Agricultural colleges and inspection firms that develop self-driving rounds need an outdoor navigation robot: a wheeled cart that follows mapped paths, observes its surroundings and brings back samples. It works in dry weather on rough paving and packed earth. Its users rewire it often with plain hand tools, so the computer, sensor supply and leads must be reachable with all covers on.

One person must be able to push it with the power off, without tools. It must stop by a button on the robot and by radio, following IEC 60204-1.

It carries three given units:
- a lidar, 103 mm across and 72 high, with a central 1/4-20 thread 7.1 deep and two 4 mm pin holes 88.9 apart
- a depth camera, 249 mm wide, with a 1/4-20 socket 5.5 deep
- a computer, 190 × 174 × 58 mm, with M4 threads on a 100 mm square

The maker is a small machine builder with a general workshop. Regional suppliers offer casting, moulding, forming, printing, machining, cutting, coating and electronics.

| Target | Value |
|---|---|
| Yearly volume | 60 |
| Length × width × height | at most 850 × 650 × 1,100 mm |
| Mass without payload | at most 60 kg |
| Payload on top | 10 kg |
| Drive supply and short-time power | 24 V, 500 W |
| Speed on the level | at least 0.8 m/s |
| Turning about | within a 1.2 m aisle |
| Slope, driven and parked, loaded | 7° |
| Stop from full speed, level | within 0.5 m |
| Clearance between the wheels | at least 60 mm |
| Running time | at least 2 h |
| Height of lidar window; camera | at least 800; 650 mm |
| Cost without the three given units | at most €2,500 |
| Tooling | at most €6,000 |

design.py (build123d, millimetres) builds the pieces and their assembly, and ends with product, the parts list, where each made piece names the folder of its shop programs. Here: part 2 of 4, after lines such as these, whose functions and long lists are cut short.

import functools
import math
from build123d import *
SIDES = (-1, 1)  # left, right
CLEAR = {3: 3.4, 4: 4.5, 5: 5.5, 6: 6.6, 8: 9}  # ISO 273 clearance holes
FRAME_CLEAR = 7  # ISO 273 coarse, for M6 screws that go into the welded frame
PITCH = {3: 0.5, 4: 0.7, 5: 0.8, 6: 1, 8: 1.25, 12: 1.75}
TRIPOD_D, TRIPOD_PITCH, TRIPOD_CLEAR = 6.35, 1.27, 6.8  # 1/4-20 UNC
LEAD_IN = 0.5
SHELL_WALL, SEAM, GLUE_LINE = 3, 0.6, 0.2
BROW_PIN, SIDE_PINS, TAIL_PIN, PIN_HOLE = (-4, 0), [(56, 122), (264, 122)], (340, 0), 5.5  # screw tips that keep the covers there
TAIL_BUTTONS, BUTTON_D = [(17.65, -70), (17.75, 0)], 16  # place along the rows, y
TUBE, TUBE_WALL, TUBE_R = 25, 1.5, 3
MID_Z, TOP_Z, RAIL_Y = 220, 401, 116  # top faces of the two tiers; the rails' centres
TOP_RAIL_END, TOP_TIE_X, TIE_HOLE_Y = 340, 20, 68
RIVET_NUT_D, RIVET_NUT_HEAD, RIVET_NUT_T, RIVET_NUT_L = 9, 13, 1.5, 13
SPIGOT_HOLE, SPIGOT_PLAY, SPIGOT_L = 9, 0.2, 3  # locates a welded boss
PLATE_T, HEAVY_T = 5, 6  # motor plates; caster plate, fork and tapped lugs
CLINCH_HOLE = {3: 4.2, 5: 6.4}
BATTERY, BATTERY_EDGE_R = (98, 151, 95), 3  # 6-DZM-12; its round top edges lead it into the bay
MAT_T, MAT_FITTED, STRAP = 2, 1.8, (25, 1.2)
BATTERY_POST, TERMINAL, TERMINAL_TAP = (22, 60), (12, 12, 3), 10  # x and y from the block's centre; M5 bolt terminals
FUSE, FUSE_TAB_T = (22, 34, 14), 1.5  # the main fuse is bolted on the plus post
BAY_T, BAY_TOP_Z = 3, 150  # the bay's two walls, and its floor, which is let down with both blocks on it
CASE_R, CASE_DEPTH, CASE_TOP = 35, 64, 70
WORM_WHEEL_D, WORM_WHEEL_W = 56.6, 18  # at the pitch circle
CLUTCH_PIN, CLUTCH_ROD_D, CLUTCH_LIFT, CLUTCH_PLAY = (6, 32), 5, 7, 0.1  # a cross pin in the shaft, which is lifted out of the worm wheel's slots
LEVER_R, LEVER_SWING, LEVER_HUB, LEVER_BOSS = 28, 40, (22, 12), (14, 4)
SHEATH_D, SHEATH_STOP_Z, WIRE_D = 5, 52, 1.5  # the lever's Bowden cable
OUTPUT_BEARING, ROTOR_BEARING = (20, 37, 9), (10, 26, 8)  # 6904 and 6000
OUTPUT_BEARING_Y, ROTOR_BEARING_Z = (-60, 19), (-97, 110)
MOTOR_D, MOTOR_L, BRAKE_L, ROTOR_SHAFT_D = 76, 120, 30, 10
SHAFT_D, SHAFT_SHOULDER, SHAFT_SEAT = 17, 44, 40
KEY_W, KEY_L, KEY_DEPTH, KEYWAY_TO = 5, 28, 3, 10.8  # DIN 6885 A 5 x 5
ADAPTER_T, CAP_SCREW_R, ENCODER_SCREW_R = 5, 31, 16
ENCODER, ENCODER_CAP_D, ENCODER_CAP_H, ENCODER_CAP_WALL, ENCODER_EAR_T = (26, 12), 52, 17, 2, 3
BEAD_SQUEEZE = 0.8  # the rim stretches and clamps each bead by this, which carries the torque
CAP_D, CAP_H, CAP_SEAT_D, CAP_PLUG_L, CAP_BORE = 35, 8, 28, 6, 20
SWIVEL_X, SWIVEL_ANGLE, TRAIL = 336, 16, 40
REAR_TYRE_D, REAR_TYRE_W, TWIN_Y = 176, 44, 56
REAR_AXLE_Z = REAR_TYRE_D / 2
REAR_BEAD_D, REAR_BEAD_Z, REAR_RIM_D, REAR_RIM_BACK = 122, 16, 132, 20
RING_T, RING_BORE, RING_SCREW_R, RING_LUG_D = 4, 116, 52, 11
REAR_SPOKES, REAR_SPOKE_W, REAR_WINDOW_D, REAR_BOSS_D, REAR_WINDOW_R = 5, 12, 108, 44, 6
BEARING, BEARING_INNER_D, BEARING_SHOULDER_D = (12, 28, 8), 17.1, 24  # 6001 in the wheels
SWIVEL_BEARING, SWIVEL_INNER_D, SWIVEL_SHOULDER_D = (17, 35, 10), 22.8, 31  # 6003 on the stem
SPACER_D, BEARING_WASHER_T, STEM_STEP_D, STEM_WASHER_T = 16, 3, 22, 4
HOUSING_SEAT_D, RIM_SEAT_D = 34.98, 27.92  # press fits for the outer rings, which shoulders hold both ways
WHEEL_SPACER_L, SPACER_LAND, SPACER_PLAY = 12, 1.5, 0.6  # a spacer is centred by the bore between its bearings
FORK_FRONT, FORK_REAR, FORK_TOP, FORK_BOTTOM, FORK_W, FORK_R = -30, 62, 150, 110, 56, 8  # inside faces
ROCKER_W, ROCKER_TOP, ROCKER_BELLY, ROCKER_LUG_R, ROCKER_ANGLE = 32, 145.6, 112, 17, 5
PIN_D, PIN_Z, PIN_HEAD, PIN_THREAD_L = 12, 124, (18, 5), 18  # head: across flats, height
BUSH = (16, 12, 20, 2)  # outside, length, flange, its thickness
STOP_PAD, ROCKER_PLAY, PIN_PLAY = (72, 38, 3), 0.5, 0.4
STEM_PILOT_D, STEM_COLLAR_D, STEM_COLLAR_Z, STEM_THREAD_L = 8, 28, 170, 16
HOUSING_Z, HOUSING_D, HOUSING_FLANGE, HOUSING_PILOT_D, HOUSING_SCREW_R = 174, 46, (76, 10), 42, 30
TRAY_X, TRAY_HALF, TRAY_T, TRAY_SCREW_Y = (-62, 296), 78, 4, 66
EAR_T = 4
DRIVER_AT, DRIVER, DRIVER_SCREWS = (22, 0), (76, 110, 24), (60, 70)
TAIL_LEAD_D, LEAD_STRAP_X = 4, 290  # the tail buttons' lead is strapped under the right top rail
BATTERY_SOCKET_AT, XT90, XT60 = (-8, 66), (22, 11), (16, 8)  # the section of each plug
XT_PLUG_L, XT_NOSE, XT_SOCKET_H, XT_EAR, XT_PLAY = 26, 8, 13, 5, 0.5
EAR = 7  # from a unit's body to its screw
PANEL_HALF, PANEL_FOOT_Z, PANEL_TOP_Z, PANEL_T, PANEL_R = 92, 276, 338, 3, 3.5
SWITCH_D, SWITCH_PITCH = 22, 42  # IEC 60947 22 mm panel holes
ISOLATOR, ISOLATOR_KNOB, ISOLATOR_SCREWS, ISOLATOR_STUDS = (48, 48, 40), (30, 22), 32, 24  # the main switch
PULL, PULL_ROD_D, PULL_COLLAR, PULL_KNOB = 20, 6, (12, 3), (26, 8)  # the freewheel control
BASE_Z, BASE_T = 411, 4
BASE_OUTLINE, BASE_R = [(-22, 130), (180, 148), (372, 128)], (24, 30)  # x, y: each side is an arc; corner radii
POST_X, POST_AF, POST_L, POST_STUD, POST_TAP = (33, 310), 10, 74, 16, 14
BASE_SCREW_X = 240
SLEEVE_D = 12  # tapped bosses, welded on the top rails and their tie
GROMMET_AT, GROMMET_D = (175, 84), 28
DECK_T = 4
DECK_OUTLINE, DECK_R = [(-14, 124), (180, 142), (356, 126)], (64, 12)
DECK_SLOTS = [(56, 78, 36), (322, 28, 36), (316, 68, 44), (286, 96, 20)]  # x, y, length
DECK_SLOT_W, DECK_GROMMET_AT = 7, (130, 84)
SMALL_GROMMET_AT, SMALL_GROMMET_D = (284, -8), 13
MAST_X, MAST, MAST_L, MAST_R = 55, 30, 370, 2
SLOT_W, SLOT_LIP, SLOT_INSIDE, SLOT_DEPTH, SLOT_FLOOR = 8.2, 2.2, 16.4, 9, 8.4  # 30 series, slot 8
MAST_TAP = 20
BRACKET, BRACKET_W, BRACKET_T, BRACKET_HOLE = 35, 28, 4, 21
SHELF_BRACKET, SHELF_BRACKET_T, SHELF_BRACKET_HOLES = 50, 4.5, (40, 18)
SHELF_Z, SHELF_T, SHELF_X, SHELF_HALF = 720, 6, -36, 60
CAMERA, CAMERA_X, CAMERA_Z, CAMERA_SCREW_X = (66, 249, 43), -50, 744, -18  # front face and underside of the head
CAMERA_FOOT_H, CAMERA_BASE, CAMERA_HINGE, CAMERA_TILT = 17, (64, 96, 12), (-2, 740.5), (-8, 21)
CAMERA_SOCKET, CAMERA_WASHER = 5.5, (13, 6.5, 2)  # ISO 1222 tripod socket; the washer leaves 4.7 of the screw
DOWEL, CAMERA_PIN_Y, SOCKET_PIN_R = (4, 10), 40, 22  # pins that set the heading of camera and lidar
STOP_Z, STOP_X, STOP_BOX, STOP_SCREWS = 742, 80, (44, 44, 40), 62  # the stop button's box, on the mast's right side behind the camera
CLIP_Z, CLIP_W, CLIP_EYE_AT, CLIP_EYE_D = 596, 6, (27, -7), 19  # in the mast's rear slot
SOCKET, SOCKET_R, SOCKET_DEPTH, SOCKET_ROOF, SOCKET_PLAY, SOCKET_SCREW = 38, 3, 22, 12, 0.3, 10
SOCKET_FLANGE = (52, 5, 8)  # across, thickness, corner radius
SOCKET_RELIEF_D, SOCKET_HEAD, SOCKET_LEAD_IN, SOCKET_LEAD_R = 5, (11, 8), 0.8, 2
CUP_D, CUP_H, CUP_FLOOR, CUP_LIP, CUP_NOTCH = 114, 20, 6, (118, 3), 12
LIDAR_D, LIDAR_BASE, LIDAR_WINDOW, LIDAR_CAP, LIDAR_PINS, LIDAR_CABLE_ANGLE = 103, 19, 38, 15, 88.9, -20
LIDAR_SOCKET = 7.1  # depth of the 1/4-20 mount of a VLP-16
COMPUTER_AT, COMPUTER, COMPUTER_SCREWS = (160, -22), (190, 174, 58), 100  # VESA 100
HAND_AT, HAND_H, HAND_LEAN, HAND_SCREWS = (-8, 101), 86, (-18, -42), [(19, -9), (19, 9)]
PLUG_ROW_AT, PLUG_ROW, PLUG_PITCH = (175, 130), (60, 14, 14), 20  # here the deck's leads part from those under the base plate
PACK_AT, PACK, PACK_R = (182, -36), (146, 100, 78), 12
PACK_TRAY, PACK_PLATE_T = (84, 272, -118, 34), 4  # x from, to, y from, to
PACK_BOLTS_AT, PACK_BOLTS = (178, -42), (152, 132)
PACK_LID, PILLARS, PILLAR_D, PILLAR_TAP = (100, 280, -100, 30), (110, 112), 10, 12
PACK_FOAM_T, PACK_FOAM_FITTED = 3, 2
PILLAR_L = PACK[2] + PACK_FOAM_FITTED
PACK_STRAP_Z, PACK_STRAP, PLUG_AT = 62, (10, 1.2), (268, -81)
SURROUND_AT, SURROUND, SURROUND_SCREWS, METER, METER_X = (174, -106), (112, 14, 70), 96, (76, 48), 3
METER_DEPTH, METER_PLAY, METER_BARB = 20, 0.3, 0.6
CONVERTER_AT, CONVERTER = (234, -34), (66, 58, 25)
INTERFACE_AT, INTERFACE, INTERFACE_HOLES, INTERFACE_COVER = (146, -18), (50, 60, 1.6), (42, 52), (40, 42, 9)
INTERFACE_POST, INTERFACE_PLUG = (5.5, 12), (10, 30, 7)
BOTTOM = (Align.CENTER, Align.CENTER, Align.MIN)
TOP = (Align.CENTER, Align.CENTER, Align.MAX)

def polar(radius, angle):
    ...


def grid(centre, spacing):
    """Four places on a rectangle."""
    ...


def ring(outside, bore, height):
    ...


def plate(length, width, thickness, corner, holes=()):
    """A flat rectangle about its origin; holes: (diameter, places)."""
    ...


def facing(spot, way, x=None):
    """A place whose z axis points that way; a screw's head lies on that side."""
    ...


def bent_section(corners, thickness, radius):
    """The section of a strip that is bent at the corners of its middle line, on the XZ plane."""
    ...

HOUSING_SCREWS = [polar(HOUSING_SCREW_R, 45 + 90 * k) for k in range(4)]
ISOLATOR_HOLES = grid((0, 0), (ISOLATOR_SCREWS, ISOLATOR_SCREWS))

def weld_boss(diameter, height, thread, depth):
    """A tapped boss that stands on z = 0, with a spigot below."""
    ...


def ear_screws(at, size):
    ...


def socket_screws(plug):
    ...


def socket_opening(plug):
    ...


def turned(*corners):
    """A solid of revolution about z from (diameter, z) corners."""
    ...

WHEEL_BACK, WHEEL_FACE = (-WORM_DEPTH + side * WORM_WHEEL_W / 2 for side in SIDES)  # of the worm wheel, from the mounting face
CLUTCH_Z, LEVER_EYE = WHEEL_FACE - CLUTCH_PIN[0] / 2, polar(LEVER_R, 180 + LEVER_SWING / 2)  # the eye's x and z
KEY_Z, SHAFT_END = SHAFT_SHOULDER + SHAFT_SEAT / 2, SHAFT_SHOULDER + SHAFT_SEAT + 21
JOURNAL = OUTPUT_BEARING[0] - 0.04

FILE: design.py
def make_output_shaft():
    """Bored and slotted for the clutch pin; z runs outward from the mounting face."""
    seat, bore, inner = SHAFT_D - 0.03, CLUTCH_ROD_D + CLUTCH_PLAY, OUTPUT_BEARING_Y[0]
    blank = turned((0, CLUTCH_Z), (bore, CLUTCH_Z), (bore, inner), (JOURNAL, inner),
                   (JOURNAL, SHAFT_SHOULDER), (seat, SHAFT_SHOULDER), (seat, SHAFT_SHOULDER + SHAFT_SEAT - 1), (seat - 2, SHAFT_SHOULDER + SHAFT_SEAT),
                   (12, SHAFT_SHOULDER + SHAFT_SEAT), (12, SHAFT_END - 1), (10, SHAFT_END), (0, SHAFT_END))
    with BuildPart() as shaft:
        add(blank)
        with BuildSketch(Plane.YZ.offset(SHAFT_D / 2 - KEY_DEPTH)):
            with Locations((0, KEY_Z)):
                SlotOverall(KEY_L, KEY_W - 0.02, rotation=90)
        extrude(amount=KEY_W, mode=Mode.SUBTRACT)
        with BuildSketch(Plane.YZ):
            with Locations((0, CLUTCH_Z + CLUTCH_LIFT / 2)):
                SlotOverall(CLUTCH_PIN[0] + CLUTCH_LIFT, CLUTCH_PIN[0] + CLUTCH_PLAY, rotation=90)
        extrude(amount=JOURNAL, both=True, mode=Mode.SUBTRACT)
    return shaft.part


def make_worm_wheel():
    """It runs free on the shaft while the clutch pin is out of its slots."""
    with BuildPart() as wheel:
        with Locations((0, 0, WHEEL_FACE)):
            Cylinder(WORM_WHEEL_D / 2, WORM_WHEEL_W, align=TOP)
            Hole(OUTPUT_BEARING[0] / 2)
            for angle in (0, 90):
                Box(CLUTCH_PIN[1] + 2, CLUTCH_PIN[0] + CLUTCH_PLAY, CLUTCH_PIN[0], rotation=(0, 0, angle), align=TOP, mode=Mode.SUBTRACT)
    return wheel.part


def make_clutch_pin():
    """The cross pin and its push rod."""
    # Without the spring in the shaft that engages it
    with BuildPart() as pin:
        with Locations((0, 0, CLUTCH_Z)):
            Cylinder(CLUTCH_PIN[0] / 2, CLUTCH_PIN[1], rotation=(0, 90, 0))
            Cylinder(CLUTCH_ROD_D / 2, CLUTCH_Z + CASE_DEPTH + LEVER_HUB[1] - 1, align=TOP)
    return pin.part


def make_clutch_lever():
    """It stands on the case's inner face, with its arm along x."""
    # Without the cam in its hub that pushes the rod
    with BuildPart() as lever:
        Cylinder(LEVER_HUB[0] / 2, LEVER_HUB[1], align=BOTTOM)
        with BuildSketch(Plane.XY.offset(LEVER_HUB[1] / 2)):
            with Locations((LEVER_R / 2, 0)):
                SlotCenterToCenter(LEVER_R, 9)
            with Locations((LEVER_R, 0)):
                Circle(WIRE_D, mode=Mode.SUBTRACT)
        extrude(amount=2, both=True)
        Cylinder((LEVER_BOSS[0] + CLUTCH_PLAY) / 2, LEVER_BOSS[1], align=BOTTOM, mode=Mode.SUBTRACT)
        Cylinder((CLUTCH_ROD_D + 2 * CLUTCH_PLAY) / 2, LEVER_HUB[1] - 0.5, align=BOTTOM, mode=Mode.SUBTRACT)
    return lever.part


def make_key():
    with BuildPart() as key:
        with BuildSketch(Plane.YZ):
            SlotOverall(KEY_L, KEY_W, rotation=90)
        extrude(amount=KEY_W)
    return key.part


def make_output_bearing():
    return ring(OUTPUT_BEARING[1], OUTPUT_BEARING[0], OUTPUT_BEARING[2])


def make_rotor_bearing():
    return ring(ROTOR_BEARING[1], ROTOR_BEARING[0], ROTOR_BEARING[2])


def lip_seal(outside, shaft, width):
    """DIN 3760; the lip is drawn into its shaft."""
    lip = shaft - 0.9
    return turned((outside, 0), (outside, width), (shaft + 1, width), (shaft + 1, 3), (lip, 2.5), (lip, 1.5), (shaft + 3, 1), (shaft + 3, width - 2), (outside - 3, width - 2), (outside - 3, 0))


def make_output_seal():
    return lip_seal(OUTPUT_BEARING[1], OUTPUT_BEARING[0], 7)


def make_grease_seal():
    return lip_seal(20, ROTOR_SHAFT_D, 6)


def make_motor_can():
    """Can, magnets, brush holders and end bell, above the gearbox's flange."""
    bell = MOTOR_L - 12
    with BuildPart() as can:
        Cylinder(MOTOR_D / 2, MOTOR_L, align=BOTTOM)
        Cylinder(MOTOR_D / 2 - 3, bell, align=BOTTOM, mode=Mode.SUBTRACT)
        with BuildSketch(Plane.XY.offset(12)):
            Circle(MOTOR_D / 2 - 3)
            Circle(26.6, mode=Mode.SUBTRACT)
            Rectangle(MOTOR_D, 16, mode=Mode.SUBTRACT)
        extrude(amount=66)
        with Locations(*[(0, side * 25, 92) for side in SIDES]):
            Box(10, 23, 12)
        with Locations((0, 0, ROTOR_BEARING_Z[1])):
            Cylinder(ROTOR_BEARING[1] / 2, ROTOR_BEARING[2], align=BOTTOM, mode=Mode.SUBTRACT)
        Hole(8, MOTOR_L)
        with Locations(facing((-MOTOR_D / 2 + 1, 0, 92), (-1, 0, 0))):
            Cylinder(6, 7, align=BOTTOM)
    return can.part


ADAPTER_Z = MOTOR_L + BRAKE_L
ENCODER_Z, STUB_D = ADAPTER_Z + ADAPTER_T, 6


def make_armature():
    """Worm, core, commutator, brake disc and encoder stub on one shaft."""
    d, worm_z, disc = ROTOR_SHAFT_D - 0.04, -CASE_TOP, MOTOR_L + 0.2
    return turned((0, ROTOR_BEARING_Z[0]), (d, ROTOR_BEARING_Z[0]), (d, worm_z - 18.8), (13, worm_z - 18.8), (13, worm_z + 18), (d, worm_z + 18), (d, 6), (42, 6), (42, 15), (52, 15),
                  (52, 75), (42, 75), (42, 83), (26, 83), (26, 101), (d, 101), (d, disc), (56, disc), (56, disc + 4), (d, disc + 4), (d, ADAPTER_Z - 4),
                  (STUB_D, ADAPTER_Z - 4), (STUB_D, ENCODER_Z + ENCODER[1] - 1), (0, ENCODER_Z + ENCODER[1] - 1))


CAP_SCREWS = [(0, side * CAP_SCREW_R) for side in SIDES]
ENCODER_SCREWS = [(0, side * ENCODER_SCREW_R) for side in SIDES]
ADAPTER_PILOT, ADAPTER_BORE = (22, 2), 10


def make_brake():
    """Spring-applied brake."""
    with BuildPart() as brake:
        Cylinder(MOTOR_D / 2 - 1, BRAKE_L, align=BOTTOM)
        Cylinder(29, 4.4, align=BOTTOM, mode=Mode.SUBTRACT)
        with Locations((0, 0, BRAKE_L)):
            CounterBoreHole(6, ADAPTER_PILOT[0] / 2 + 0.05, ADAPTER_PILOT[1] + 0.5)
            with Locations(*CAP_SCREWS):
                Hole(4 / 2, 12)
    return brake.part


def make_encoder_adapter():
    c, d = LEAD_IN, MOTOR_D - 2
    blank = turned((ADAPTER_BORE, -ADAPTER_PILOT[1]), (ADAPTER_PILOT[0] - 2 * c, -ADAPTER_PILOT[1]), (ADAPTER_PILOT[0], c - ADAPTER_PILOT[1]), (ADAPTER_PILOT[0], 0),
                   (d, 0), (d, ADAPTER_T), (ADAPTER_BORE, ADAPTER_T))
    with BuildPart() as adapter:
        add(blank)
        with Locations(*CAP_SCREWS):
            Hole(CLEAR[4] / 2)
        with Locations(*ENCODER_SCREWS):
            Hole(3 / 2)
    return adapter.part


def make_encoder():
    with BuildPart() as encoder:
        Cylinder(ENCODER[0] / 2 - 0.5, ENCODER[1], align=BOTTOM)
        with BuildSketch():
            SlotCenterToCenter(2 * ENCODER_SCREW_R, 8, rotation=90)
            with Locations(*ENCODER_SCREWS):
                Circle(CLEAR[3] / 2, mode=Mode.SUBTRACT)
        extrude(amount=ENCODER_EAR_T)
        Hole(5.05)
        with Locations((0, 0, 5.5)):
            Cylinder(10, 1.4, mode=Mode.SUBTRACT)
    return encoder.part


def make_encoder_disc():
    return turned((STUB_D, 1), (10, 1), (10, 5), (19, 5), (19, 6), (10, 6), (10, 10), (STUB_D, 10))


def make_encoder_cap():
    with BuildPart() as cap:
        Cylinder(ENCODER_CAP_D / 2, ENCODER_CAP_H, align=BOTTOM)
        chamfer(cap.edges().group_by(Axis.Z)[-1], 1)
        with BuildSketch():
            SlotCenterToCenter(2 * CAP_SCREW_R, 12, rotation=90)
            with Locations(*CAP_SCREWS):
                Circle(CLEAR[4] / 2, mode=Mode.SUBTRACT)
        extrude(amount=ENCODER_EAR_T)
        Cylinder(ENCODER_CAP_D / 2 - ENCODER_CAP_WALL, ENCODER_CAP_H - ENCODER_CAP_WALL, align=BOTTOM, mode=Mode.SUBTRACT)
        with Locations((-ENCODER_CAP_D / 2, 0, 0)):
            Box(10, 6, 9, align=BOTTOM, mode=Mode.SUBTRACT)
    return cap.part


# ---------------------------------------------------------------- caster

HOUSING_TOP = MID_Z + HEAVY_T
STEM_Z, JOURNAL_D, JOURNAL_TOP, AXLE_D = FORK_TOP + HEAVY_T, SWIVEL_BEARING[0] - 0.01, HOUSING_TOP - 0.5, BEARING[0] - 0.01
THREAD_RELIEF = (6.2, 2.5)  # behind an M8 thread: diameter, width
FORK_LINE = [(FORK_FRONT - HEAVY_T / 2, FORK_BOTTOM), (FORK_FRONT - HEAVY_T / 2, FORK_TOP + HEAVY_T / 2),
             (FORK_REAR + HEAVY_T / 2, FORK_TOP + HEAVY_T / 2), (FORK_REAR + HEAVY_T / 2, FORK_BOTTOM)]
ROCKER_X = (FORK_FRONT + BUSH[3] + ROCKER_PLAY, FORK_REAR - BUSH[3] - ROCKER_PLAY)
PIN_L = FORK_REAR - FORK_FRONT + HEAVY_T + PIN_PLAY  # its shoulder is drawn against the front leg alone, so the nut can't pinch the fork
AXLE_HALF, AXLE_TAP = TWIN_Y - REAR_RIM_BACK + 2 * BEARING[2] + WHEEL_SPACER_L - 0.5, 18
AXLE_COLLAR_L, STEM_SPACER_L = TWIN_Y - REAR_RIM_BACK - ROCKER_W / 2, HOUSING_TOP - HOUSING_Z - 2 * SWIVEL_BEARING[2]
OUTER_BEARING_Z = BEARING[2] + WHEEL_SPACER_L - REAR_RIM_BACK


def threaded_end(z, length):
    """Corners of an M8 end that starts at a shoulder at z."""
    d, w = THREAD_RELIEF
    return (d, z), (d, z + w), (8, z + w), (8, z + length - 1), (6, z + length), (0, z + length)


def make_stem():
    c = LEAD_IN
    return turned((0, FORK_TOP + 0.5), (STEM_PILOT_D - 2 * c, FORK_TOP + 0.5), (STEM_PILOT_D, FORK_TOP + 0.5 + c), (STEM_PILOT_D, STEM_Z), (STEM_COLLAR_D, STEM_Z),
                  (STEM_COLLAR_D, STEM_COLLAR_Z), (STEM_STEP_D, STEM_COLLAR_Z), (STEM_STEP_D, HOUSING_Z), (JOURNAL_D, HOUSING_Z), (JOURNAL_D, JOURNAL_TOP - c),
                  (JOURNAL_D - 2 * c, JOURNAL_TOP), *threaded_end(JOURNAL_TOP, STEM_THREAD_L))


def make_housing():
    c, seat, width, (flange, thick) = LEAD_IN, HOUSING_SEAT_D, SWIVEL_BEARING[2], HOUSING_FLANGE
    blank = turned((seat + 2 * c, HOUSING_Z), (HOUSING_D - 2 * c, HOUSING_Z), (HOUSING_D, HOUSING_Z + c), (HOUSING_D, MID_Z - thick), (flange - 2 * c, MID_Z - thick),
                   (flange, MID_Z - thick + c), (flange, MID_Z - c), (flange - 2 * c, MID_Z), (HOUSING_PILOT_D, MID_Z), (HOUSING_PILOT_D, HOUSING_TOP - c),
                   (HOUSING_PILOT_D - 2 * c, HOUSING_TOP), (seat + 2 * c, HOUSING_TOP), (seat, HOUSING_TOP - c), (seat, HOUSING_TOP - width),
                   (SWIVEL_SHOULDER_D, HOUSING_TOP - width), (SWIVEL_SHOULDER_D, HOUSING_Z + width), (seat, HOUSING_Z + width), (seat, HOUSING_Z + c))
    with BuildPart() as housing:
        add(blank)
        with Locations(*[(x, y, MID_Z) for x, y in HOUSING_SCREWS]):
            Hole(6 / 2, thick)
    return housing.part


def make_fork():
    section = bent_section(FORK_LINE, HEAVY_T, FORK_R)
    with BuildPart() as fork:
        extrude(section, amount=FORK_W / 2, both=True)
        fillet(fork.edges().filter_by(Axis.X).group_by(Axis.Z)[0], 6)
        for x, diameter in ((FORK_FRONT, 8), (FORK_REAR, PIN_D)):
            with Locations(facing((x, 0, PIN_Z), (1, 0, 0))):
                Hole((diameter + 0.3) / 2, HEAVY_T)
        with Locations((0, 0, STEM_Z)):
            Hole((STEM_PILOT_D + 0.3) / 2, HEAVY_T)
    return fork.part


def rocker_outline():
    front, rear = ROCKER_X
    with BuildSketch() as outline:
        with BuildLine():
            Polyline((TRAIL - ROCKER_LUG_R, REAR_AXLE_Z), (TRAIL - ROCKER_LUG_R, ROCKER_BELLY), (front, ROCKER_BELLY), (front, ROCKER_TOP),
                     (rear, ROCKER_TOP), (rear, ROCKER_BELLY), (TRAIL + ROCKER_LUG_R, REAR_AXLE_Z))
            RadiusArc((TRAIL + ROCKER_LUG_R, REAR_AXLE_Z), (TRAIL - ROCKER_LUG_R, REAR_AXLE_Z), ROCKER_LUG_R)
        make_face()
        fillet(outline.vertices().group_by(Axis.Y)[-1], 6)
        fillet(outline.vertices().sort_by_distance((TRAIL - ROCKER_LUG_R, ROCKER_BELLY))[0], 10)
    return outline.sketch


def make_rocker():
    outline = rocker_outline()
    with BuildPart() as rocker:
        with BuildSketch(Plane.XZ):
            add(outline)
        extrude(amount=ROCKER_W / 2, both=True)
        with Locations(facing((0, 0, PIN_Z), (1, 0, 0))):
            Hole(BUSH[0] / 2, 2 * FORK_REAR)
        with Locations(facing((TRAIL, 0, REAR_AXLE_Z), (0, 1, 0))):
            Hole(BEARING[0] / 2, ROCKER_W)
    return rocker.part


def make_bush():
    outside, length, flange, thick = BUSH
    return turned((PIN_D, thick), (flange, thick), (flange, 0), (outside, 0), (outside, thick - length), (PIN_D, thick - length))


def make_rocker_pin():
    c, d, (flats, height) = 0.3, PIN_D - 0.05, PIN_HEAD
    shank = turned((0, 0), (d, 0), (d, PIN_L - c), (d - 2 * c, PIN_L), *threaded_end(PIN_L, PIN_THREAD_L))
    with BuildPart() as pin:
        with BuildSketch():
            RegularPolygon(flats / 2, 6, major_radius=False)
        extrude(amount=-height)
        add(shank)
    return pin.part


def make_stop_pad():
    """Polyurethane of 90 Shore A: it holds the rocker while one rear wheel carries the tail alone."""
    return plate(*STOP_PAD, 3)


def make_axle():
    c, floor, point = LEAD_IN, AXLE_HALF - AXLE_TAP, 2
    end = [(0, floor - 5 - point), (6.8, floor - 5), (6.8, floor), (8, floor), (8, AXLE_HALF), (AXLE_D - 2 * c, AXLE_HALF), (AXLE_D, AXLE_HALF - c)]
    return turned(*[(d, -z) for d, z in end], *end[::-1])


def make_axle_collar():
    return ring(SPACER_D, BEARING[0] + 0.2, AXLE_COLLAR_L)


def centred_spacer(land, bore, length, room):
    """Its two lands bear on the inner rings alone; room is the bore that centres it."""
    d, end = room - SPACER_PLAY, length - SPACER_LAND
    return turned((bore, 0), (land, 0), (land, SPACER_LAND), (d, SPACER_LAND), (d, end), (land, end), (land, length), (bore, length))


def make_wheel_spacer():
    return centred_spacer(SPACER_D, BEARING[0] + 0.2, WHEEL_SPACER_L, BEARING_SHOULDER_D)


def make_bearing_washer():
    return ring(SPACER_D, CLEAR[8] - 0.5, BEARING_WASHER_T)


def make_stem_spacer():
    return centred_spacer(STEM_STEP_D, SWIVEL_BEARING[0] + 0.25, STEM_SPACER_L, SWIVEL_SHOULDER_D)


def make_stem_washer():
    return ring(STEM_STEP_D, CLEAR[8] - 0.5, STEM_WASHER_T)


RING_SCREWS, RING_TAP = [polar(RING_SCREW_R, 360 / REAR_SPOKES * k) for k in range(REAR_SPOKES)], 14


def rear_windows():
    with BuildSketch() as windows:
        Circle(REAR_WINDOW_D / 2)
        Circle(REAR_BOSS_D / 2, mode=Mode.SUBTRACT)
        with PolarLocations(0, REAR_SPOKES):
            Rectangle(REAR_RIM_D, REAR_SPOKE_W, align=(Align.MIN, Align.CENTER), mode=Mode.SUBTRACT)
        fillet(windows.vertices(), REAR_WINDOW_R)
    return windows.sketch


def make_rear_rim():
    c, seat, width, back, windows = LEAD_IN, RIM_SEAT_D, BEARING[2], -REAR_RIM_BACK, rear_windows()
    blank = turned((seat + 2 * c, back), (REAR_RIM_D - 2, back), (REAR_RIM_D, back + 1), (REAR_RIM_D, -REAR_BEAD_Z), (REAR_BEAD_D, -REAR_BEAD_Z), (REAR_BEAD_D, REAR_BEAD_Z - 1),
                   (REAR_BEAD_D - 2, REAR_BEAD_Z), (CAP_SEAT_D + 2 * c, REAR_BEAD_Z), (CAP_SEAT_D, REAR_BEAD_Z - c), (CAP_SEAT_D, OUTER_BEARING_Z + width + 1),
                   (seat, OUTER_BEARING_Z + width), (seat, OUTER_BEARING_Z), (BEARING_SHOULDER_D, OUTER_BEARING_Z), (BEARING_SHOULDER_D, back + width), (seat, back + width), (seat, back + c))
    with BuildPart() as rim:
        add(blank)
        extrude(windows, amount=REAR_RIM_BACK, both=True, mode=Mode.SUBTRACT)
        with Locations(*[(x, y, REAR_BEAD_Z) for x, y in RING_SCREWS]):
            Hole(4 / 2, RING_TAP)
    return rim.part


def make_tyre_ring():
    """The bright ring that keeps a rear tyre on its rim."""
    with BuildPart() as part:
        with BuildSketch():
            Circle(REAR_RIM_D / 2)
            Circle(RING_BORE / 2, mode=Mode.SUBTRACT)
            with PolarLocations(RING_SCREW_R + 2, REAR_SPOKES):
                SlotCenterToCenter(4, RING_LUG_D + 2)
            with Locations(*RING_SCREWS):
                Circle(CLEAR[4] / 2, mode=Mode.SUBTRACT)
        extrude(amount=RING_T)
    return part.part


def make_rear_tyre():
    r, w, seat = REAR_TYRE_D / 2, REAR_TYRE_W / 2, REAR_BEAD_D / 2 - BEAD_SQUEEZE
    with BuildPart() as tyre:
        with BuildSketch(Plane.XZ):
            with BuildLine():
                Polyline((seat, 0), (seat, REAR_BEAD_Z), (REAR_RIM_D / 2 + 0.5, REAR_BEAD_Z))
                ThreePointArc((REAR_RIM_D / 2 + 0.5, REAR_BEAD_Z), (r - 12, w), (r - 3, w - 7))
                RadiusArc((r - 3, w - 7), (r, 0), 39)
                mirror(about=Plane.XZ)
            make_face()
            with Locations(*[(r, side * 6) for side in SIDES], *[(r - 2, side * 13) for side in SIDES]):
                Rectangle(4, 2, mode=Mode.SUBTRACT)
        revolve(axis=Axis.Z)
    return tyre.part


# ---------------------------------------------------------------- base plate, deck and mast

POSTS = [(x, side * RAIL_Y) for x in POST_X for side in SIDES]
BASE_SCREWS = [(x, side * y) for x, y in ((TOP_TIE_X, TIE_HOLE_Y), (BASE_SCREW_X, RAIL_Y)) for side in SIDES]
SLEEVE_L = BASE_Z - TOP_Z
COMPUTER_HOLES = grid(COMPUTER_AT, (COMPUTER_SCREWS, COMPUTER_SCREWS))
HAND_HOLES = [(HAND_AT[0] + x, HAND_AT[1] + y) for x, y in HAND_SCREWS]
COVER_PINS = [*[(x, side * y) for side in SIDES for x, y in SIDE_PINS], BROW_PIN, TAIL_PIN]
PLUG_ROW_TAPS = ear_screws(PLUG_ROW_AT, PLUG_ROW)
BASE_TAPS = HAND_HOLES + PLUG_ROW_TAPS + COVER_PINS
PILLAR_SPOTS = grid(PACK_AT, PILLARS)
SURROUND_HOLES = [(SURROUND_AT[0] + side * SURROUND_SCREWS / 2, SURROUND_AT[1]) for side in SIDES]
FOOT_ANGLES = (180, 270, 90)  # brackets ahead of the mast, left and right
FOOT_HOLES = [(MAST_X + x, y) for x, y in (polar(MAST / 2 + BRACKET_HOLE, angle) for angle in FOOT_ANGLES)]
PACK_BOLT_HOLES, LID_TAPS, INTERFACE_TAPS = grid(PACK_BOLTS_AT, PACK_BOLTS), ear_screws(CONVERTER_AT, CONVERTER), grid(INTERFACE_AT, INTERFACE_HOLES)
PACK_SOCKET_TAPS = [(PLUG_AT[0], PLUG_AT[1] + along) for along, _ in socket_screws(XT60)]


def barrel_outline(side_arc, radii):
    with BuildSketch() as outline:
        with BuildLine():
            ThreePointArc(*side_arc)
            mirror(about=Plane.XZ)
            for x, y in side_arc[::2]:
                Line((x, y), (x, -y))
        make_face()
        fillet(outline.vertices().group_by(Axis.X)[0], radii[0])
        fillet(outline.vertices().filter_by_position(Axis.X, side_arc[2][0] - 1, side_arc[2][0] + 1), radii[1])
    return outline.sketch


def make_base_plate():
    outline = barrel_outline(BASE_OUTLINE, BASE_R)
    with BuildPart() as base:
        with BuildSketch():
            add(outline)
            for diameter, places in ((FRAME_CLEAR, POSTS + BASE_SCREWS), (CLEAR[4], COMPUTER_HOLES), (4, BASE_TAPS), (GROMMET_D, [GROMMET_AT])):
                with Locations(*places):
                    Circle(diameter / 2, mode=Mode.SUBTRACT)
        extrude(amount=BASE_T)
    return base.part


def make_deck():
    outline = barrel_outline(DECK_OUTLINE, DECK_R)
    with BuildPart() as deck:
        with BuildSketch():
            add(outline)
            for diameter, places in ((CLEAR[6], POSTS + FOOT_HOLES + PACK_BOLT_HOLES), (CLEAR[8], [(MAST_X, 0)]), (CLEAR[4], PILLAR_SPOTS + SURROUND_HOLES), (GROMMET_D, [DECK_GROMMET_AT]),
                                     (SMALL_GROMMET_D, [SMALL_GROMMET_AT])):
                with Locations(*places):
                    Circle(diameter / 2, mode=Mode.SUBTRACT)
            for x, y, length in DECK_SLOTS:
                with Locations(*[(x, side * y) for side in SIDES]):
                    SlotOverall(length, DECK_SLOT_W, mode=Mode.SUBTRACT)
        extrude(amount=DECK_T)
    return deck.part


def make_sleeve():
    return weld_boss(SLEEVE_D, SLEEVE_L, 6, SLEEVE_L + SPIGOT_L)


STUD_RELIEF = (4.6, 2)


def make_post():
    (d, w), c = STUD_RELIEF, 0.8
    stud = turned((0, -POST_STUD), (6 - 2 * c, -POST_STUD), (6, c - POST_STUD), (6, -w), (d, -w), (d, 0), (0, 0))
    with BuildPart() as post:
        with BuildSketch():
            RegularPolygon(POST_AF / 2, 6, major_radius=False)
        extrude(amount=POST_L)
        add(stud)
        with Locations((0, 0, POST_L)):
            Hole(6 / 2, POST_TAP)
    return post.part


def mast_section():
    lip, floor = MAST / 2 - SLOT_LIP, MAST / 2 - SLOT_DEPTH
    half = [(MAST / 2 + 1, SLOT_W / 2), (lip, SLOT_W / 2), (lip, SLOT_INSIDE / 2), (floor + (SLOT_INSIDE - SLOT_FLOOR) / 2, SLOT_INSIDE / 2), (floor, SLOT_FLOOR / 2)]
    with BuildSketch() as section:
        RectangleRounded(MAST, MAST, MAST_R)
        with PolarLocations(0, 4):
            Polygon(*half, *[(x, -y) for x, y in half[::-1]], align=None, mode=Mode.SUBTRACT)
        Circle((8 - PITCH[8]) / 2, mode=Mode.SUBTRACT)
    return section.sketch


def make_mast():
    section = mast_section()
    with BuildPart() as mast:
        extrude(section, amount=MAST_L)
        Hole(8 / 2, MAST_TAP)
    return mast.part


SHELF_TAPS = [(-MAST / 2 - along, 0) for along in SHELF_BRACKET_HOLES]
CAMERA_PINS = [(CAMERA_X + CAMERA_BASE[0] + DOWEL[0] / 2 - MAST_X, side * CAMERA_PIN_Y) for side in SIDES]  # the camera's base is pushed back against them


def make_shelf():
    """The origin is on the mast's axis."""
    front, back = SHELF_X - MAST_X, -MAST / 2
    with BuildPart() as shelf:
        with BuildSketch() as outline:
            Polygon((front, -SHELF_HALF), (back - 26, -SHELF_HALF), (back, -BRACKET_W), (back, BRACKET_W), (back - 26, SHELF_HALF), (front, SHELF_HALF), align=None)
            fillet(outline.vertices(), 5)
            with Locations((CAMERA_SCREW_X - MAST_X, 0)):
                Circle(TRIPOD_CLEAR / 2, mode=Mode.SUBTRACT)
            with Locations(*SHELF_TAPS):
                Circle(6 / 2, mode=Mode.SUBTRACT)
            with Locations(*CAMERA_PINS):
                Circle(DOWEL[0] / 2, mode=Mode.SUBTRACT)
        extrude(amount=SHELF_T)
    return shelf.part


SOCKET_CORNERS = grid((0, 0), [MAST + SOCKET_PLAY - SOCKET_RELIEF_D / 2] * 2)
SOCKET_PINS, SOCKET_MOUTH = [(side * SOCKET_PIN_R, 0) for side in SIDES], MAST + SOCKET_PLAY + 2 * SOCKET_LEAD_IN


def make_mast_socket():
    """Caps the mast; the origin is in the face that rests on the mast's end."""
    size, (flange, thick, corner) = MAST + SOCKET_PLAY, SOCKET_FLANGE
    with BuildPart() as socket:
        with BuildSketch(Plane.XY.offset(SOCKET_ROOF)):
            RectangleRounded(flange, flange, corner)
        extrude(amount=-thick)
        with BuildSketch(Plane.XY.offset(-SOCKET_DEPTH)):
            RectangleRounded(SOCKET, SOCKET, SOCKET_R)
        extrude(amount=SOCKET_DEPTH + SOCKET_ROOF - thick)
        with BuildSketch():
            Rectangle(size, size)
            with Locations(*SOCKET_CORNERS):  # the corners are drilled out
                Circle(SOCKET_RELIEF_D / 2)
        extrude(amount=-SOCKET_DEPTH, mode=Mode.SUBTRACT)
        with BuildSketch(Plane.XY.offset(-SOCKET_DEPTH)):
            RectangleRounded(SOCKET_MOUTH, SOCKET_MOUTH, SOCKET_LEAD_R)
        extrude(amount=2 * SOCKET_LEAD_IN, taper=45, mode=Mode.SUBTRACT)
        with Locations(*[(x, y, SOCKET_ROOF) for x, y in SOCKET_PINS]):
            Hole(DOWEL[0] / 2, thick)
        with Locations(facing((0, 0, 0), (0, 0, -1))):
            CounterBoreHole(TRIPOD_CLEAR / 2, SOCKET_HEAD[0] / 2, SOCKET_HEAD[1])
        with Locations(facing((0, 0, -SOCKET_SCREW), (0, 1, 0))):
            Hole(CLEAR[6] / 2, SOCKET)
    return socket.part


LIDAR_PIN_SPOTS = [(0, side * LIDAR_PINS / 2) for side in SIDES]
CUP_PIN_HOLES, CUP_PIN_HOLE_D = [polar(x, -LIDAR_CABLE_ANGLE) for x, _ in SOCKET_PINS], DOWEL[0] + 0.03  # a slip fit on the socket's pins
CUP_BORE, CUP_NOTCH_Z = LIDAR_D + 0.6, CUP_FLOOR + 3


def make_lidar_cup():
    lip, height = CUP_LIP
    blank = turned((TRIPOD_CLEAR, 0), (CUP_D - 4, 0), (CUP_D, 2), (CUP_D, CUP_H - height - 2), (lip, CUP_H - height), (lip, CUP_H), (CUP_BORE + 1, CUP_H),
                   (CUP_BORE, CUP_H - 0.5), (CUP_BORE, CUP_FLOOR), (TRIPOD_CLEAR, CUP_FLOOR))
    with BuildPart() as cup:
        add(blank)
        with Locations(*LIDAR_PIN_SPOTS):
            Hole(DOWEL[0] / 2)
        with Locations(*CUP_PIN_HOLES):
            Hole(CUP_PIN_HOLE_D / 2)
        with Locations((CUP_BORE / 2, 0, CUP_NOTCH_Z)):
            Box(20, CUP_NOTCH, CUP_H, align=BOTTOM, mode=Mode.SUBTRACT)
    return cup.part

def pack_plate(extent, holes):
    x0, x1, y0, y1 = extent
    with BuildPart() as part:
        with BuildSketch():
            with Locations(((x0 + x1) / 2, (y0 + y1) / 2)):
                RectangleRounded(x1 - x0, y1 - y0, 10)
            for diameter, places in holes:
                with Locations(*places):
                    Circle(diameter / 2, mode=Mode.SUBTRACT)
        extrude(amount=PACK_PLATE_T)
    return part.part


def make_pack_tray():
    return pack_plate(PACK_TRAY, [(CLEAR[4], PILLAR_SPOTS + SURROUND_HOLES), (CLEAR[6], PACK_BOLT_HOLES)])


def make_pack_lid():
    blank = pack_plate(PACK_LID, [(CLEAR[4], PILLAR_SPOTS), (4, LID_TAPS), (3, INTERFACE_TAPS + PACK_SOCKET_TAPS)])
    with BuildPart() as lid:
        add(blank)
        with BuildSketch():
            with Locations(PLUG_AT):
                RectangleRounded(*socket_opening(XT60), XT_PLAY, rotation=90)
        extrude(amount=PACK_PLATE_T, mode=Mode.SUBTRACT)
    return lid.part


def make_pack_foam():
    return plate(PACK[0] - 20, PACK[1] - 20, PACK_FOAM_T, 6)


def make_pillar():
    with BuildPart() as pillar:
        Cylinder(PILLAR_D / 2, PILLAR_L, align=BOTTOM)
        chamfer(pillar.edges().filter_by(GeomType.CIRCLE), LEAD_IN)
        with Locations((0, 0, 0), (0, 0, PILLAR_L)):
            Hole(4 / 2, PILLAR_TAP)
    return pillar.part


INSERT = (5, 6)  # M4 heat-set insert: hole, length


def make_meter_surround():
    length, depth, height = SURROUND
    with BuildPart() as surround:
        with BuildSketch(Plane.XZ):
            RectangleRounded(length, height, 4, align=(Align.CENTER, Align.MIN))
            with Locations((METER_X, height / 2)):
                Rectangle(*METER, mode=Mode.SUBTRACT)
        extrude(amount=depth / 2, both=True)
        with BuildSketch(Plane.XZ.offset(depth / 2)):
            with Locations((-length / 2 + 8, height / 2)):
                SlotOverall(height - 14, 4, rotation=90)
        extrude(amount=-2, mode=Mode.SUBTRACT)
        with Locations(*[(side * SURROUND_SCREWS / 2, 0) for side in SIDES]):
            Hole(INSERT[0] / 2, INSERT[1] + 4)
    return surround.part


# ---------------------------------------------------------------- bought units

TERMINAL_SPOTS = [(side * BATTERY_POST[0], -BATTERY_POST[1]) for side in SIDES]  # plus, minus


def make_battery():
    with BuildPart() as battery:
        Box(*BATTERY, align=BOTTOM)
        fillet(battery.edges().filter_by(Axis.Z), 4)
        fillet(battery.edges().group_by(Axis.Z)[-1], BATTERY_EDGE_R)
        chamfer(battery.edges().group_by(Axis.Z)[0], 2)
        with Locations(*[(x, y, BATTERY[2] + TERMINAL[2]) for x, y in TERMINAL_SPOTS]):
            Box(*TERMINAL, align=TOP)
            Hole(5 / 2, TERMINAL_TAP)
    return battery.part


def make_main_fuse():
    """The origin is on the battery's post, under the holder's tab."""
    with BuildPart() as fuse:
        with Locations((0, TERMINAL[1] / 2 + 2 + FUSE[1] / 2, -TERMINAL[2])):
            Box(*FUSE, align=BOTTOM)
        fillet(fuse.edges().filter_by(Axis.Z), 2)
        with BuildSketch():
            with Locations((0, TERMINAL[1] / 2)):
                SlotCenterToCenter(TERMINAL[1], TERMINAL[0], rotation=90)
            Circle(CLEAR[5] / 2, mode=Mode.SUBTRACT)
        extrude(amount=FUSE_TAB_T)
    return fuse.part


def make_battery_strap():
    """Round a block and the floor under it; the origin is in the floor's underside."""
    width, thick = STRAP
    height = BAY_T + MAT_FITTED + BATTERY[2]
    with BuildPart() as strap:
        for grow, mode in ((thick, Mode.ADD), (0, Mode.SUBTRACT)):
            with BuildSketch(Plane.XZ) as loop:
                Rectangle(BATTERY[0], height, align=(Align.CENTER, Align.MIN))
                fillet(loop.vertices().group_by(Axis.Y)[-1], BATTERY_EDGE_R)
                if grow:
                    offset(amount=grow)
            extrude(amount=width / 2, both=True, mode=mode)
        with Locations((0, 0, height)):
            Box(30, width + 6, 9, align=BOTTOM)
    return strap.part


def xt_socket(plug):
    """The screwed half of a plug pair; it stands on a plate of 4 and fills its opening."""
    length, width = plug
    with BuildPart() as socket:
        with BuildSketch():
            SlotCenterToCenter(length + 2 * XT_EAR, 2 * XT_EAR)
            with Locations(*socket_screws(plug)):
                Circle(CLEAR[3] / 2, mode=Mode.SUBTRACT)
        extrude(amount=EAR_T)
        with Locations((0, 0, -TRAY_T)):
            Box(length + XT_PLAY, width + XT_PLAY, TRAY_T + XT_SOCKET_H, align=BOTTOM)
            Box(length - 2, width - 2, XT_NOSE, align=BOTTOM, mode=Mode.SUBTRACT)
    return socket.part


def xt_plug(plug):
    """The origin is in the shoulder that meets the socket."""
    length, width = plug
    with BuildPart() as part:
        Box(length, width, XT_PLUG_L, align=TOP)
        chamfer(part.edges().filter_by(Axis.Z).group_by(Axis.X)[-1], 1.5)
        Box(length - 2, width - 2, XT_NOSE, align=BOTTOM)
    return part.part


def eared_unit(size, studs=(), fins=0):
    """A cased unit with a screw ear at each end, terminal studs on top, and cooling grooves across its front."""
    with BuildPart() as unit:
        Box(*size, align=BOTTOM)
        fillet(unit.edges().filter_by(Axis.Z), 2)
        with BuildSketch():
            SlotCenterToCenter(size[0] + 2 * EAR, 12)
            with Locations(*ear_screws((0, 0), size)):
                Circle(CLEAR[4] / 2, mode=Mode.SUBTRACT)
        extrude(amount=EAR_T)
        if studs:
            with Locations(*[(x, y, size[2]) for x, y in studs]):
                Cylinder(3, 7, align=BOTTOM)
        if fins:
            with Locations((-size[0] / 2, 0, EAR_T + 2)):
                with GridLocations(0, (size[1] - 4) / fins, 1, fins):
                    Box(16, 4, size[2], align=BOTTOM, mode=Mode.SUBTRACT)
    return unit.part


POWER_STUDS, BLADE_STUDS = [(-13, 0), (13, 0)], [(-7, 0), (7, 0)]
DRIVER_TERMINALS = [(16, 11 * (k - 2.5)) for k in range(6)]  # left motor twice, battery plus and minus, right motor twice


def make_driver():
    length, width, height = DRIVER
    with BuildPart() as driver:
        Box(length, width, EAR_T, align=BOTTOM)
        with Locations(*[(0, side * (width / 2 - 7)) for side in SIDES]):
            with GridLocations(7, 0, 11, 1):
                Box(3, 14, height, align=BOTTOM)
        Box(46, width - 32, 9, align=BOTTOM)
        with Locations(*DRIVER_TERMINALS):
            Box(10, 9, 19, align=BOTTOM)
        with Locations((-18, 0)):
            Box(8, 40, 17, align=BOTTOM)
        with Locations((-3, -14), (-3, 14)):
            Cylinder(8, height, align=BOTTOM)
        with Locations(*grid((0, 0), DRIVER_SCREWS)):
            Hole(CLEAR[4] / 2, EAR_T)
    return driver.part


SWITCH_BODY = 34


def panel_unit(*head):
    """A switch or socket for a 22 mm panel hole; head: (diameter, z) corners outside the panel."""
    return turned((0, -SWITCH_BODY), (SWITCH_D - 2, -SWITCH_BODY), (SWITCH_D - 2, -14), (SWITCH_D, -14), (SWITCH_D, 0), (29, 0), (29, 4), *head)


def make_stop_button():
    return panel_unit((20, 4), (20, 14), (38, 14), (38, 20), (28, 25), (0, 26))


STOP_EARS = [(-STOP_BOX[0] / 2, side * STOP_SCREWS / 2, MAST_X - STOP_X) for side in SIDES]


def make_stop_box():
    """The origin is in the lid, on the button's axis; the foot lies on the mast toward -x."""
    with BuildPart() as box:
        Box(*STOP_BOX, align=TOP)
        fillet(box.edges().filter_by(Axis.Z).group_by(Axis.X)[-1], 5)
        with BuildSketch(Plane.YZ.offset(-STOP_BOX[0] / 2)):
            with Locations((0, MAST_X - STOP_X)):
                SlotCenterToCenter(STOP_SCREWS, 18)
            with Locations(*[ear[1:] for ear in STOP_EARS]):
                Circle(CLEAR[6] / 2, mode=Mode.SUBTRACT)
        extrude(amount=BRACKET_T)
        Hole(SWITCH_D / 2, SWITCH_BODY)
    return box.part


def make_main_switch():
    """Two-pole battery isolator; the origin is in the face that lies behind the panel."""
    knob, height = ISOLATOR_KNOB
    with BuildPart() as switch:
        Box(*ISOLATOR, align=TOP)
        fillet(switch.edges().filter_by(Axis.Z), 4)
        Cylinder(knob / 2, PANEL_T + 8, align=BOTTOM)
        Box(7, knob - 2, PANEL_T + height, align=BOTTOM)
        with Locations(*[(x, y, -ISOLATOR[2]) for x, y in grid((0, 0), (ISOLATOR_STUDS, ISOLATOR_STUDS))]):
            Cylinder(3, 10, align=TOP)
        with Locations(*ISOLATOR_HOLES):
            Hole(4 / 2, 9)
    return switch.part


PULL_FLOOR = 4 - SWITCH_BODY  # where the knob's collar rests


def make_freewheel_control():
    """The guide of the pull knob, which a quarter turn locks in any place."""
    bore, room, roof = PULL_ROD_D + CLUTCH_PLAY, PULL_COLLAR[0] + CLUTCH_PLAY, PULL_FLOOR + PULL_COLLAR[1] + PULL
    guide = panel_unit((0, 4))
    with BuildPart() as control:
        add(guide)
        Hole(bore / 2)
        with Locations((0, 0, roof)):
            Cylinder(room / 2, roof - PULL_FLOOR, align=TOP, mode=Mode.SUBTRACT)
    return control.part


def make_freewheel_knob():
    (collar, thick), (knob, grip), top = PULL_COLLAR, PULL_KNOB, ISOLATOR_KNOB[1] + 2
    return turned((0, PULL_FLOOR), (collar, PULL_FLOOR), (collar, PULL_FLOOR + thick), (PULL_ROD_D, PULL_FLOOR + thick), (PULL_ROD_D, top - grip),
                  (knob, top - grip), (knob, top - 2), (knob - 4, top), (0, top))


def make_charge_socket():
    return panel_unit((25, 8), (18, 8), (18, -6), (0, -6))


def make_tail_button():
    catch = -SHELL_WALL - 0.5
    return turned((0, -26), (BUTTON_D - 2, -26), (BUTTON_D - 2, catch - 6), (BUTTON_D + 0.8, catch), (BUTTON_D - 0.2, catch), (BUTTON_D - 0.2, 0.6), (22, 0.6), (22, 3),
                  (17, 5), (13, 5), (13, 7), (0, 7.5))


def make_grommet(d=GROMMET_D):
    return turned((d - 6, -2), (d, -2), (d + 2.5, 0), (d, 0), (d, DECK_T), (d + 4, DECK_T), (d + 4, DECK_T + 2), (d - 6, DECK_T + 2))


def make_computer():
    length, width, height = COMPUTER
    with BuildPart() as computer:
        Box(*COMPUTER, align=BOTTOM)
        fillet(computer.edges().filter_by(Axis.Z), 5)
        with Locations(*[(14, side * width / 2, z) for side in SIDES for z in (18, 42)]):
            with GridLocations(8, 0, 15, 1):
                Box(3.5, 10, 17, mode=Mode.SUBTRACT)
        with Locations(*[facing((length / 2 - 9, side * width / 2, 28), (0, side, 0)) for side in SIDES], facing((-length / 2, -48, 46), (-1, 0, 0))):
            Hole(3, 1.5)
        with Locations(*[(side * length / 2, y, 30) for side in SIDES for y in (20, 45, 70)]):
            Box(6, 14, 12, mode=Mode.SUBTRACT)
        with Locations(*grid((0, 0), (COMPUTER_SCREWS, COMPUTER_SCREWS))):
            Hole(4 / 2, 8)
    return computer.part


def make_hand_control():
    with BuildPart() as control:
        with BuildSketch(Plane.XY.offset(EAR_T)):
            RectangleRounded(26, 50, 4)
        with BuildSketch(Plane((*HAND_LEAN, HAND_H))):
            RectangleRounded(10, 16, 3)
        loft()
        with BuildSketch():
            with Locations((6, 0)):
                RectangleRounded(40, 52, 4)
            with Locations(*HAND_SCREWS):
                Circle(CLEAR[4] / 2, mode=Mode.SUBTRACT)
        extrude(amount=EAR_T)
    return control.part


def make_plug_row():
    """Three plugs side by side in one screwed holder."""
    unit = eared_unit(PLUG_ROW)
    with BuildPart() as row:
        add(unit)
        with Locations((0, 0, PLUG_ROW[2])):
            with GridLocations(PLUG_PITCH, 0, 2, 1):
                Box(2, PLUG_ROW[1] + 2, 8, align=TOP, mode=Mode.SUBTRACT)
    return row.part


def make_pack():
    with BuildPart() as pack:
        Box(*PACK, align=BOTTOM)
        fillet(pack.edges().filter_by(Axis.Z), PACK_R)
        fillet(pack.edges().group_by(Axis.Z)[-1], 4)
        with BuildSketch(Plane.YZ.offset(-PACK[0] / 2)):
            with Locations((4, 33)):
                RectangleRounded(62, 50, 8)
        extrude(amount=1.5, mode=Mode.SUBTRACT)
    return pack.part


def make_pack_strap():
    """Hook-and-loop strap round the pack and the four pillars."""
    width, thick = PACK_STRAP
    with BuildPart() as strap:
        for grow, mode in ((thick, Mode.ADD), (0, Mode.SUBTRACT)):
            with BuildSketch() as loop:
                x, y, end, flank = PILLARS[0] / 2 + 4, (PILLARS[1] + PILLAR_D) / 2, PACK[0] / 2, PACK[1] / 2 - 4
                Polygon((end, flank), (x, y), (-x, y), (-end, flank), (-end, -flank), (-x, -y), (x, -y), (end, -flank), align=None)
                fillet(loop.vertices(), 6)
                if grow:
                    offset(amount=grow)
            extrude(amount=width, mode=mode)
    return strap.part


def make_lead_strap():
    """Hook-and-loop strap round a top rail and the lead that lies under it; the origin is on the rail's axis."""
    width, thick = PACK_STRAP
    half = TUBE / 2
    with BuildPart() as strap:
        for grow, mode in ((thick, Mode.ADD), (0, Mode.SUBTRACT)):
            with BuildSketch(Plane.YZ) as loop:
                Polygon((half, half), (-half, half), (-half, -half), (0, -half - TAIL_LEAD_D - 0.2), (half, -half), align=None)
                fillet(loop.vertices(), TUBE_R)
                if grow:
                    offset(amount=grow)
            extrude(amount=width / 2, both=True, mode=mode)
    return strap.part


def make_cable_clip():
    """A push-in mount with its tie, which takes the weight of the lidar's and the camera's leads; the origin is on the mast's axis."""
    face, catch, half = MAST / 2, MAST / 2 - SLOT_LIP - 0.1, SLOT_W / 2 - 0.1
    with BuildPart() as clip:
        with BuildSketch():
            Polygon((face + 2, 0), (face + 2, 9), (face, 9), (face, half), (catch, half), (catch, half + 0.7), (catch - 4, half - 1), (catch - 4, half - 2),
                    (face, half - 1.5), (face, 0), align=None)
            mirror(about=Plane.XZ)
            with Locations(CLIP_EYE_AT):
                Circle(CLIP_EYE_D / 2 + 1.5)
                Circle(CLIP_EYE_D / 2, mode=Mode.SUBTRACT)
        extrude(amount=CLIP_W)
    return clip.part


def make_lidar_interface():
    """A board with a cover over its parts."""
    board = plate(*INTERFACE, 2, [(CLEAR[3], grid((0, 0), INTERFACE_HOLES))])
    with BuildPart() as interface:
        add(board)
        with Locations(((INTERFACE[0] - INTERFACE_COVER[0]) / 2, 0, INTERFACE[2])):
            Box(*INTERFACE_COVER, align=BOTTOM)
    return interface.part


def make_interface_plug():
    with BuildPart() as plug:
        Box(*INTERFACE_PLUG, align=(Align.MIN, Align.CENTER, Align.MIN))
        chamfer(plug.edges().filter_by(Axis.Y).group_by(Axis.Z)[-1], 1.5)
    return plug.part


def make_interface_post():
    flats, height = INTERFACE_POST
    with BuildPart() as post:
        with BuildSketch():
            RegularPolygon(flats / 2, 6, major_radius=False)
        extrude(amount=height)
        Cylinder(3 / 2, PACK_PLATE_T, align=TOP)
        with Locations((0, 0, height)):
            Hole(3 / 2, height / 2)
    return post.part


def make_meter():
    """Charge meter; z points out of the surround's face."""
    half, catch = METER[0] / 2 - METER_PLAY, -SURROUND[1] - METER_PLAY
    with BuildPart() as meter:
        Box(2 * half, METER[1] - 2 * METER_PLAY, METER_DEPTH, align=TOP)
        with BuildSketch(Plane.XZ):
            Polygon((half, catch), (half, catch - 5), (half + METER_PLAY + METER_BARB, catch), align=None)
            mirror(about=Plane.YZ)
        extrude(amount=6, both=True)
        with BuildSketch():
            RectangleRounded(METER[0] + 12, METER[1] + 12, 4)
            RectangleRounded(METER[0] - 10, METER[1] - 8, 2, mode=Mode.SUBTRACT)
        extrude(amount=3)
    return meter.part


def make_meter_glass():
    return plate(METER[0] - 10, METER[1] - 8, 1, 2)


def make_camera_foot():
    """Microphone bar, base and hinge pin; the origin is on the tripod socket."""
    front, (hinge_x, hinge_z) = CAMERA_X - CAMERA_SCREW_X, (CAMERA_HINGE[0] - CAMERA_SCREW_X, CAMERA_HINGE[1] - SHELF_Z)
    with BuildPart() as foot:
        with Locations((front + 9, 0)):
            Box(18, CAMERA[1], CAMERA_FOOT_H, align=BOTTOM)
        chamfer(foot.edges().group_by(Axis.Z)[0], 3)
        with Locations((front + CAMERA_BASE[0], 0)):
            Box(CAMERA_BASE[0] - 16, *CAMERA_BASE[1:], align=(Align.MAX, Align.CENTER, Align.MIN))
        with Locations((hinge_x + 13, 0)):
            Box(6, 60, hinge_z - 2.5, align=BOTTOM)
        with Locations(*[(hinge_x, side * 25) for side in SIDES]):
            Box(6, 10, hinge_z, align=BOTTOM)
            with Locations(facing((0, 0, hinge_z), (0, 1, 0))):
                Cylinder(3, 10)
        with Locations(facing((hinge_x, 0, hinge_z), (0, 1, 0))):
            Cylinder(2, 40)
        Hole(TRIPOD_D / 2, CAMERA_SOCKET)
    return foot.part


def make_camera_head():
    """The origin is on the tilt axis."""
    depth, length, height = CAMERA
    x, z = CAMERA_X + depth / 2 - CAMERA_HINGE[0], CAMERA_Z + height / 2 - CAMERA_HINGE[1]
    with BuildPart() as head:
        with BuildSketch(Plane.XZ):
            with Locations((x, z)):
                RectangleRounded(depth, height, 4)
        extrude(amount=length / 2, both=True)
        with BuildSketch(Plane.XZ):
            Circle(4)
            Rectangle(8, 6, align=(Align.CENTER, Align.MIN))
            Circle(2.03, mode=Mode.SUBTRACT)
        extrude(amount=19.9, both=True)
        for side in SIDES:
            with BuildSketch(Plane.XZ.offset(side * length / 2)):
                with Locations((x, z)):
                    with GridLocations(7, 0, 13, 1):
                        Rectangle(2.5, 70, rotation=40)
                    RectangleRounded(depth - 7, height - 7, 2, mode=Mode.INTERSECT)
            extrude(amount=-side * 1.5, mode=Mode.SUBTRACT)
        with Locations((x + 14, 0, z + height / 2)):
            with GridLocations(5, 0, 6, 1):
                Box(2, length - 12, 2, mode=Mode.SUBTRACT)
        for y, d in ((92, 28), (10, 14), (-104, 9)):
            with Locations(facing((x - depth / 2, y, z), (-1, 0, 0))):
                Hole(d / 2, 1)
    return head.part


LIDAR_POST, LIDAR_GLAND = 10, (9, 9, 10)  # the gland's diameter, height and length


def make_lidar_base():
    top, (d, z, length) = LIDAR_BASE + LIDAR_WINDOW - 3, LIDAR_GLAND
    body = turned((0, 0), (LIDAR_D - 2, 0), (LIDAR_D, 1), (LIDAR_D, LIDAR_BASE), (LIDAR_POST, LIDAR_BASE), (LIDAR_POST, top), (18, top), (18, top + 2), (0, top + 2))
    with BuildPart() as base:
        add(body)
        with Locations(facing((LIDAR_D / 2 - 1, 0, z), (1, 0, 0))):
            Cylinder(d / 2, length + 1, align=BOTTOM)
        Hole(TRIPOD_D / 2, LIDAR_SOCKET)
        with Locations(*LIDAR_PIN_SPOTS):
            Hole(DOWEL[0] / 2 + 0.05, 5.5)
    return base.part


def make_lidar_window():
    return ring(LIDAR_D - 1, LIDAR_D - 5, LIDAR_WINDOW)


def make_lidar_cap():
    return turned((0, 0), (LIDAR_D, 0), (LIDAR_D, LIDAR_CAP - 2), (LIDAR_D - 4, LIDAR_CAP), (0, LIDAR_CAP))


def make_lidar_rotor():
    """The frame with the sending and the receiving lens."""
    height = LIDAR_WINDOW - 3.2
    with BuildPart() as rotor:
        Cylinder(45, 3, align=BOTTOM)
        Box(56, 64, height, align=BOTTOM)
        with Locations(*[facing((-28, side * 16, height / 2 + 1), (-1, 0, 0)) for side in SIDES]):
            Cylinder(13, 7, align=BOTTOM)
        Hole(LIDAR_POST / 2 + 0.03)
    return rotor.part


# ---------------------------------------------------------------- standard parts

BUTTON_HEADS = {3: (5.7, 1.65, 2), 4: (7.6, 2.2, 2.5), 5: (9.5, 2.75, 3), 6: (10.5, 3.3, 4), 8: (14, 4.4, 5)}  # ISO 7380: across, high, key
CAP_HEADS = {3: (5.5, 3, 2.5), 4: (7, 4, 3), 6: (10, 6, 5), 8: (13, 8, 6), TRIPOD_D: (9.5, 6.35, 4.76)}  # ISO 4762, ASME B18.3
LOCKNUTS = {6: (10, 5.2, 7), 8: (13, 6.8, 9.2), 12: (18, 10.8, 14.4)}  # ISO 7040: flats, hexagon, height
WASHERS = {8: (16, 8.4, 1.6), 12: (24, 13, 2.5)}  # ISO 7089
CLINCH_NUTS = {5: (8.7, 2)}  # across, high


@functools.cache
def screw(d, length, button=True):
    across, high, key = (BUTTON_HEADS if button else CAP_HEADS)[d]
    crown = [(across, 0.15 * high), (0.85 * across, 0.55 * high), (0.45 * across + 0.5, high)] if button else [(across, 0.9 * high), (0.9 * across, high)]
    blank = turned((0, -length), (d - 1, -length), (d, 0.5 - length), (d, 0), (across, 0), *crown, (0, high))
    with BuildPart() as part:
        add(blank)
        with BuildSketch(Plane.XY.offset(high)):
            RegularPolygon(key / 2, 6, major_radius=False)
        extrude(amount=-0.55 * high, mode=Mode.SUBTRACT)
    return part.part


def nut(d, flats, hexagon, height):
    with BuildPart() as part:
        with BuildSketch():
            RegularPolygon(flats / 2, 6, major_radius=False)
        extrude(amount=hexagon)
        Cylinder(0.45 * flats, height, align=BOTTOM)
        Hole(d / 2)
    return part.part


def clinch_nut(d):
    across, high = CLINCH_NUTS[d]
    return turned((d, -0.9), (CLINCH_HOLE[d], -0.9), (CLINCH_HOLE[d], 0), (across, 0), (across, high), (d, high))


def make_rivet_nut():
    # Without the bulge that setting it throws up inside the tube
    return turned((6, 0), (RIVET_NUT_HEAD, 0), (RIVET_NUT_HEAD, -RIVET_NUT_T), (RIVET_NUT_D, -RIVET_NUT_T), (RIVET_NUT_D, -RIVET_NUT_L), (6, -RIVET_NUT_L))


def make_dowel():
    return turned((0, 0), (DOWEL[0] - 0.6, 0), (DOWEL[0], 0.6), (DOWEL[0], DOWEL[1] - 0.6), (DOWEL[0] - 0.6, DOWEL[1]), (0, DOWEL[1]))
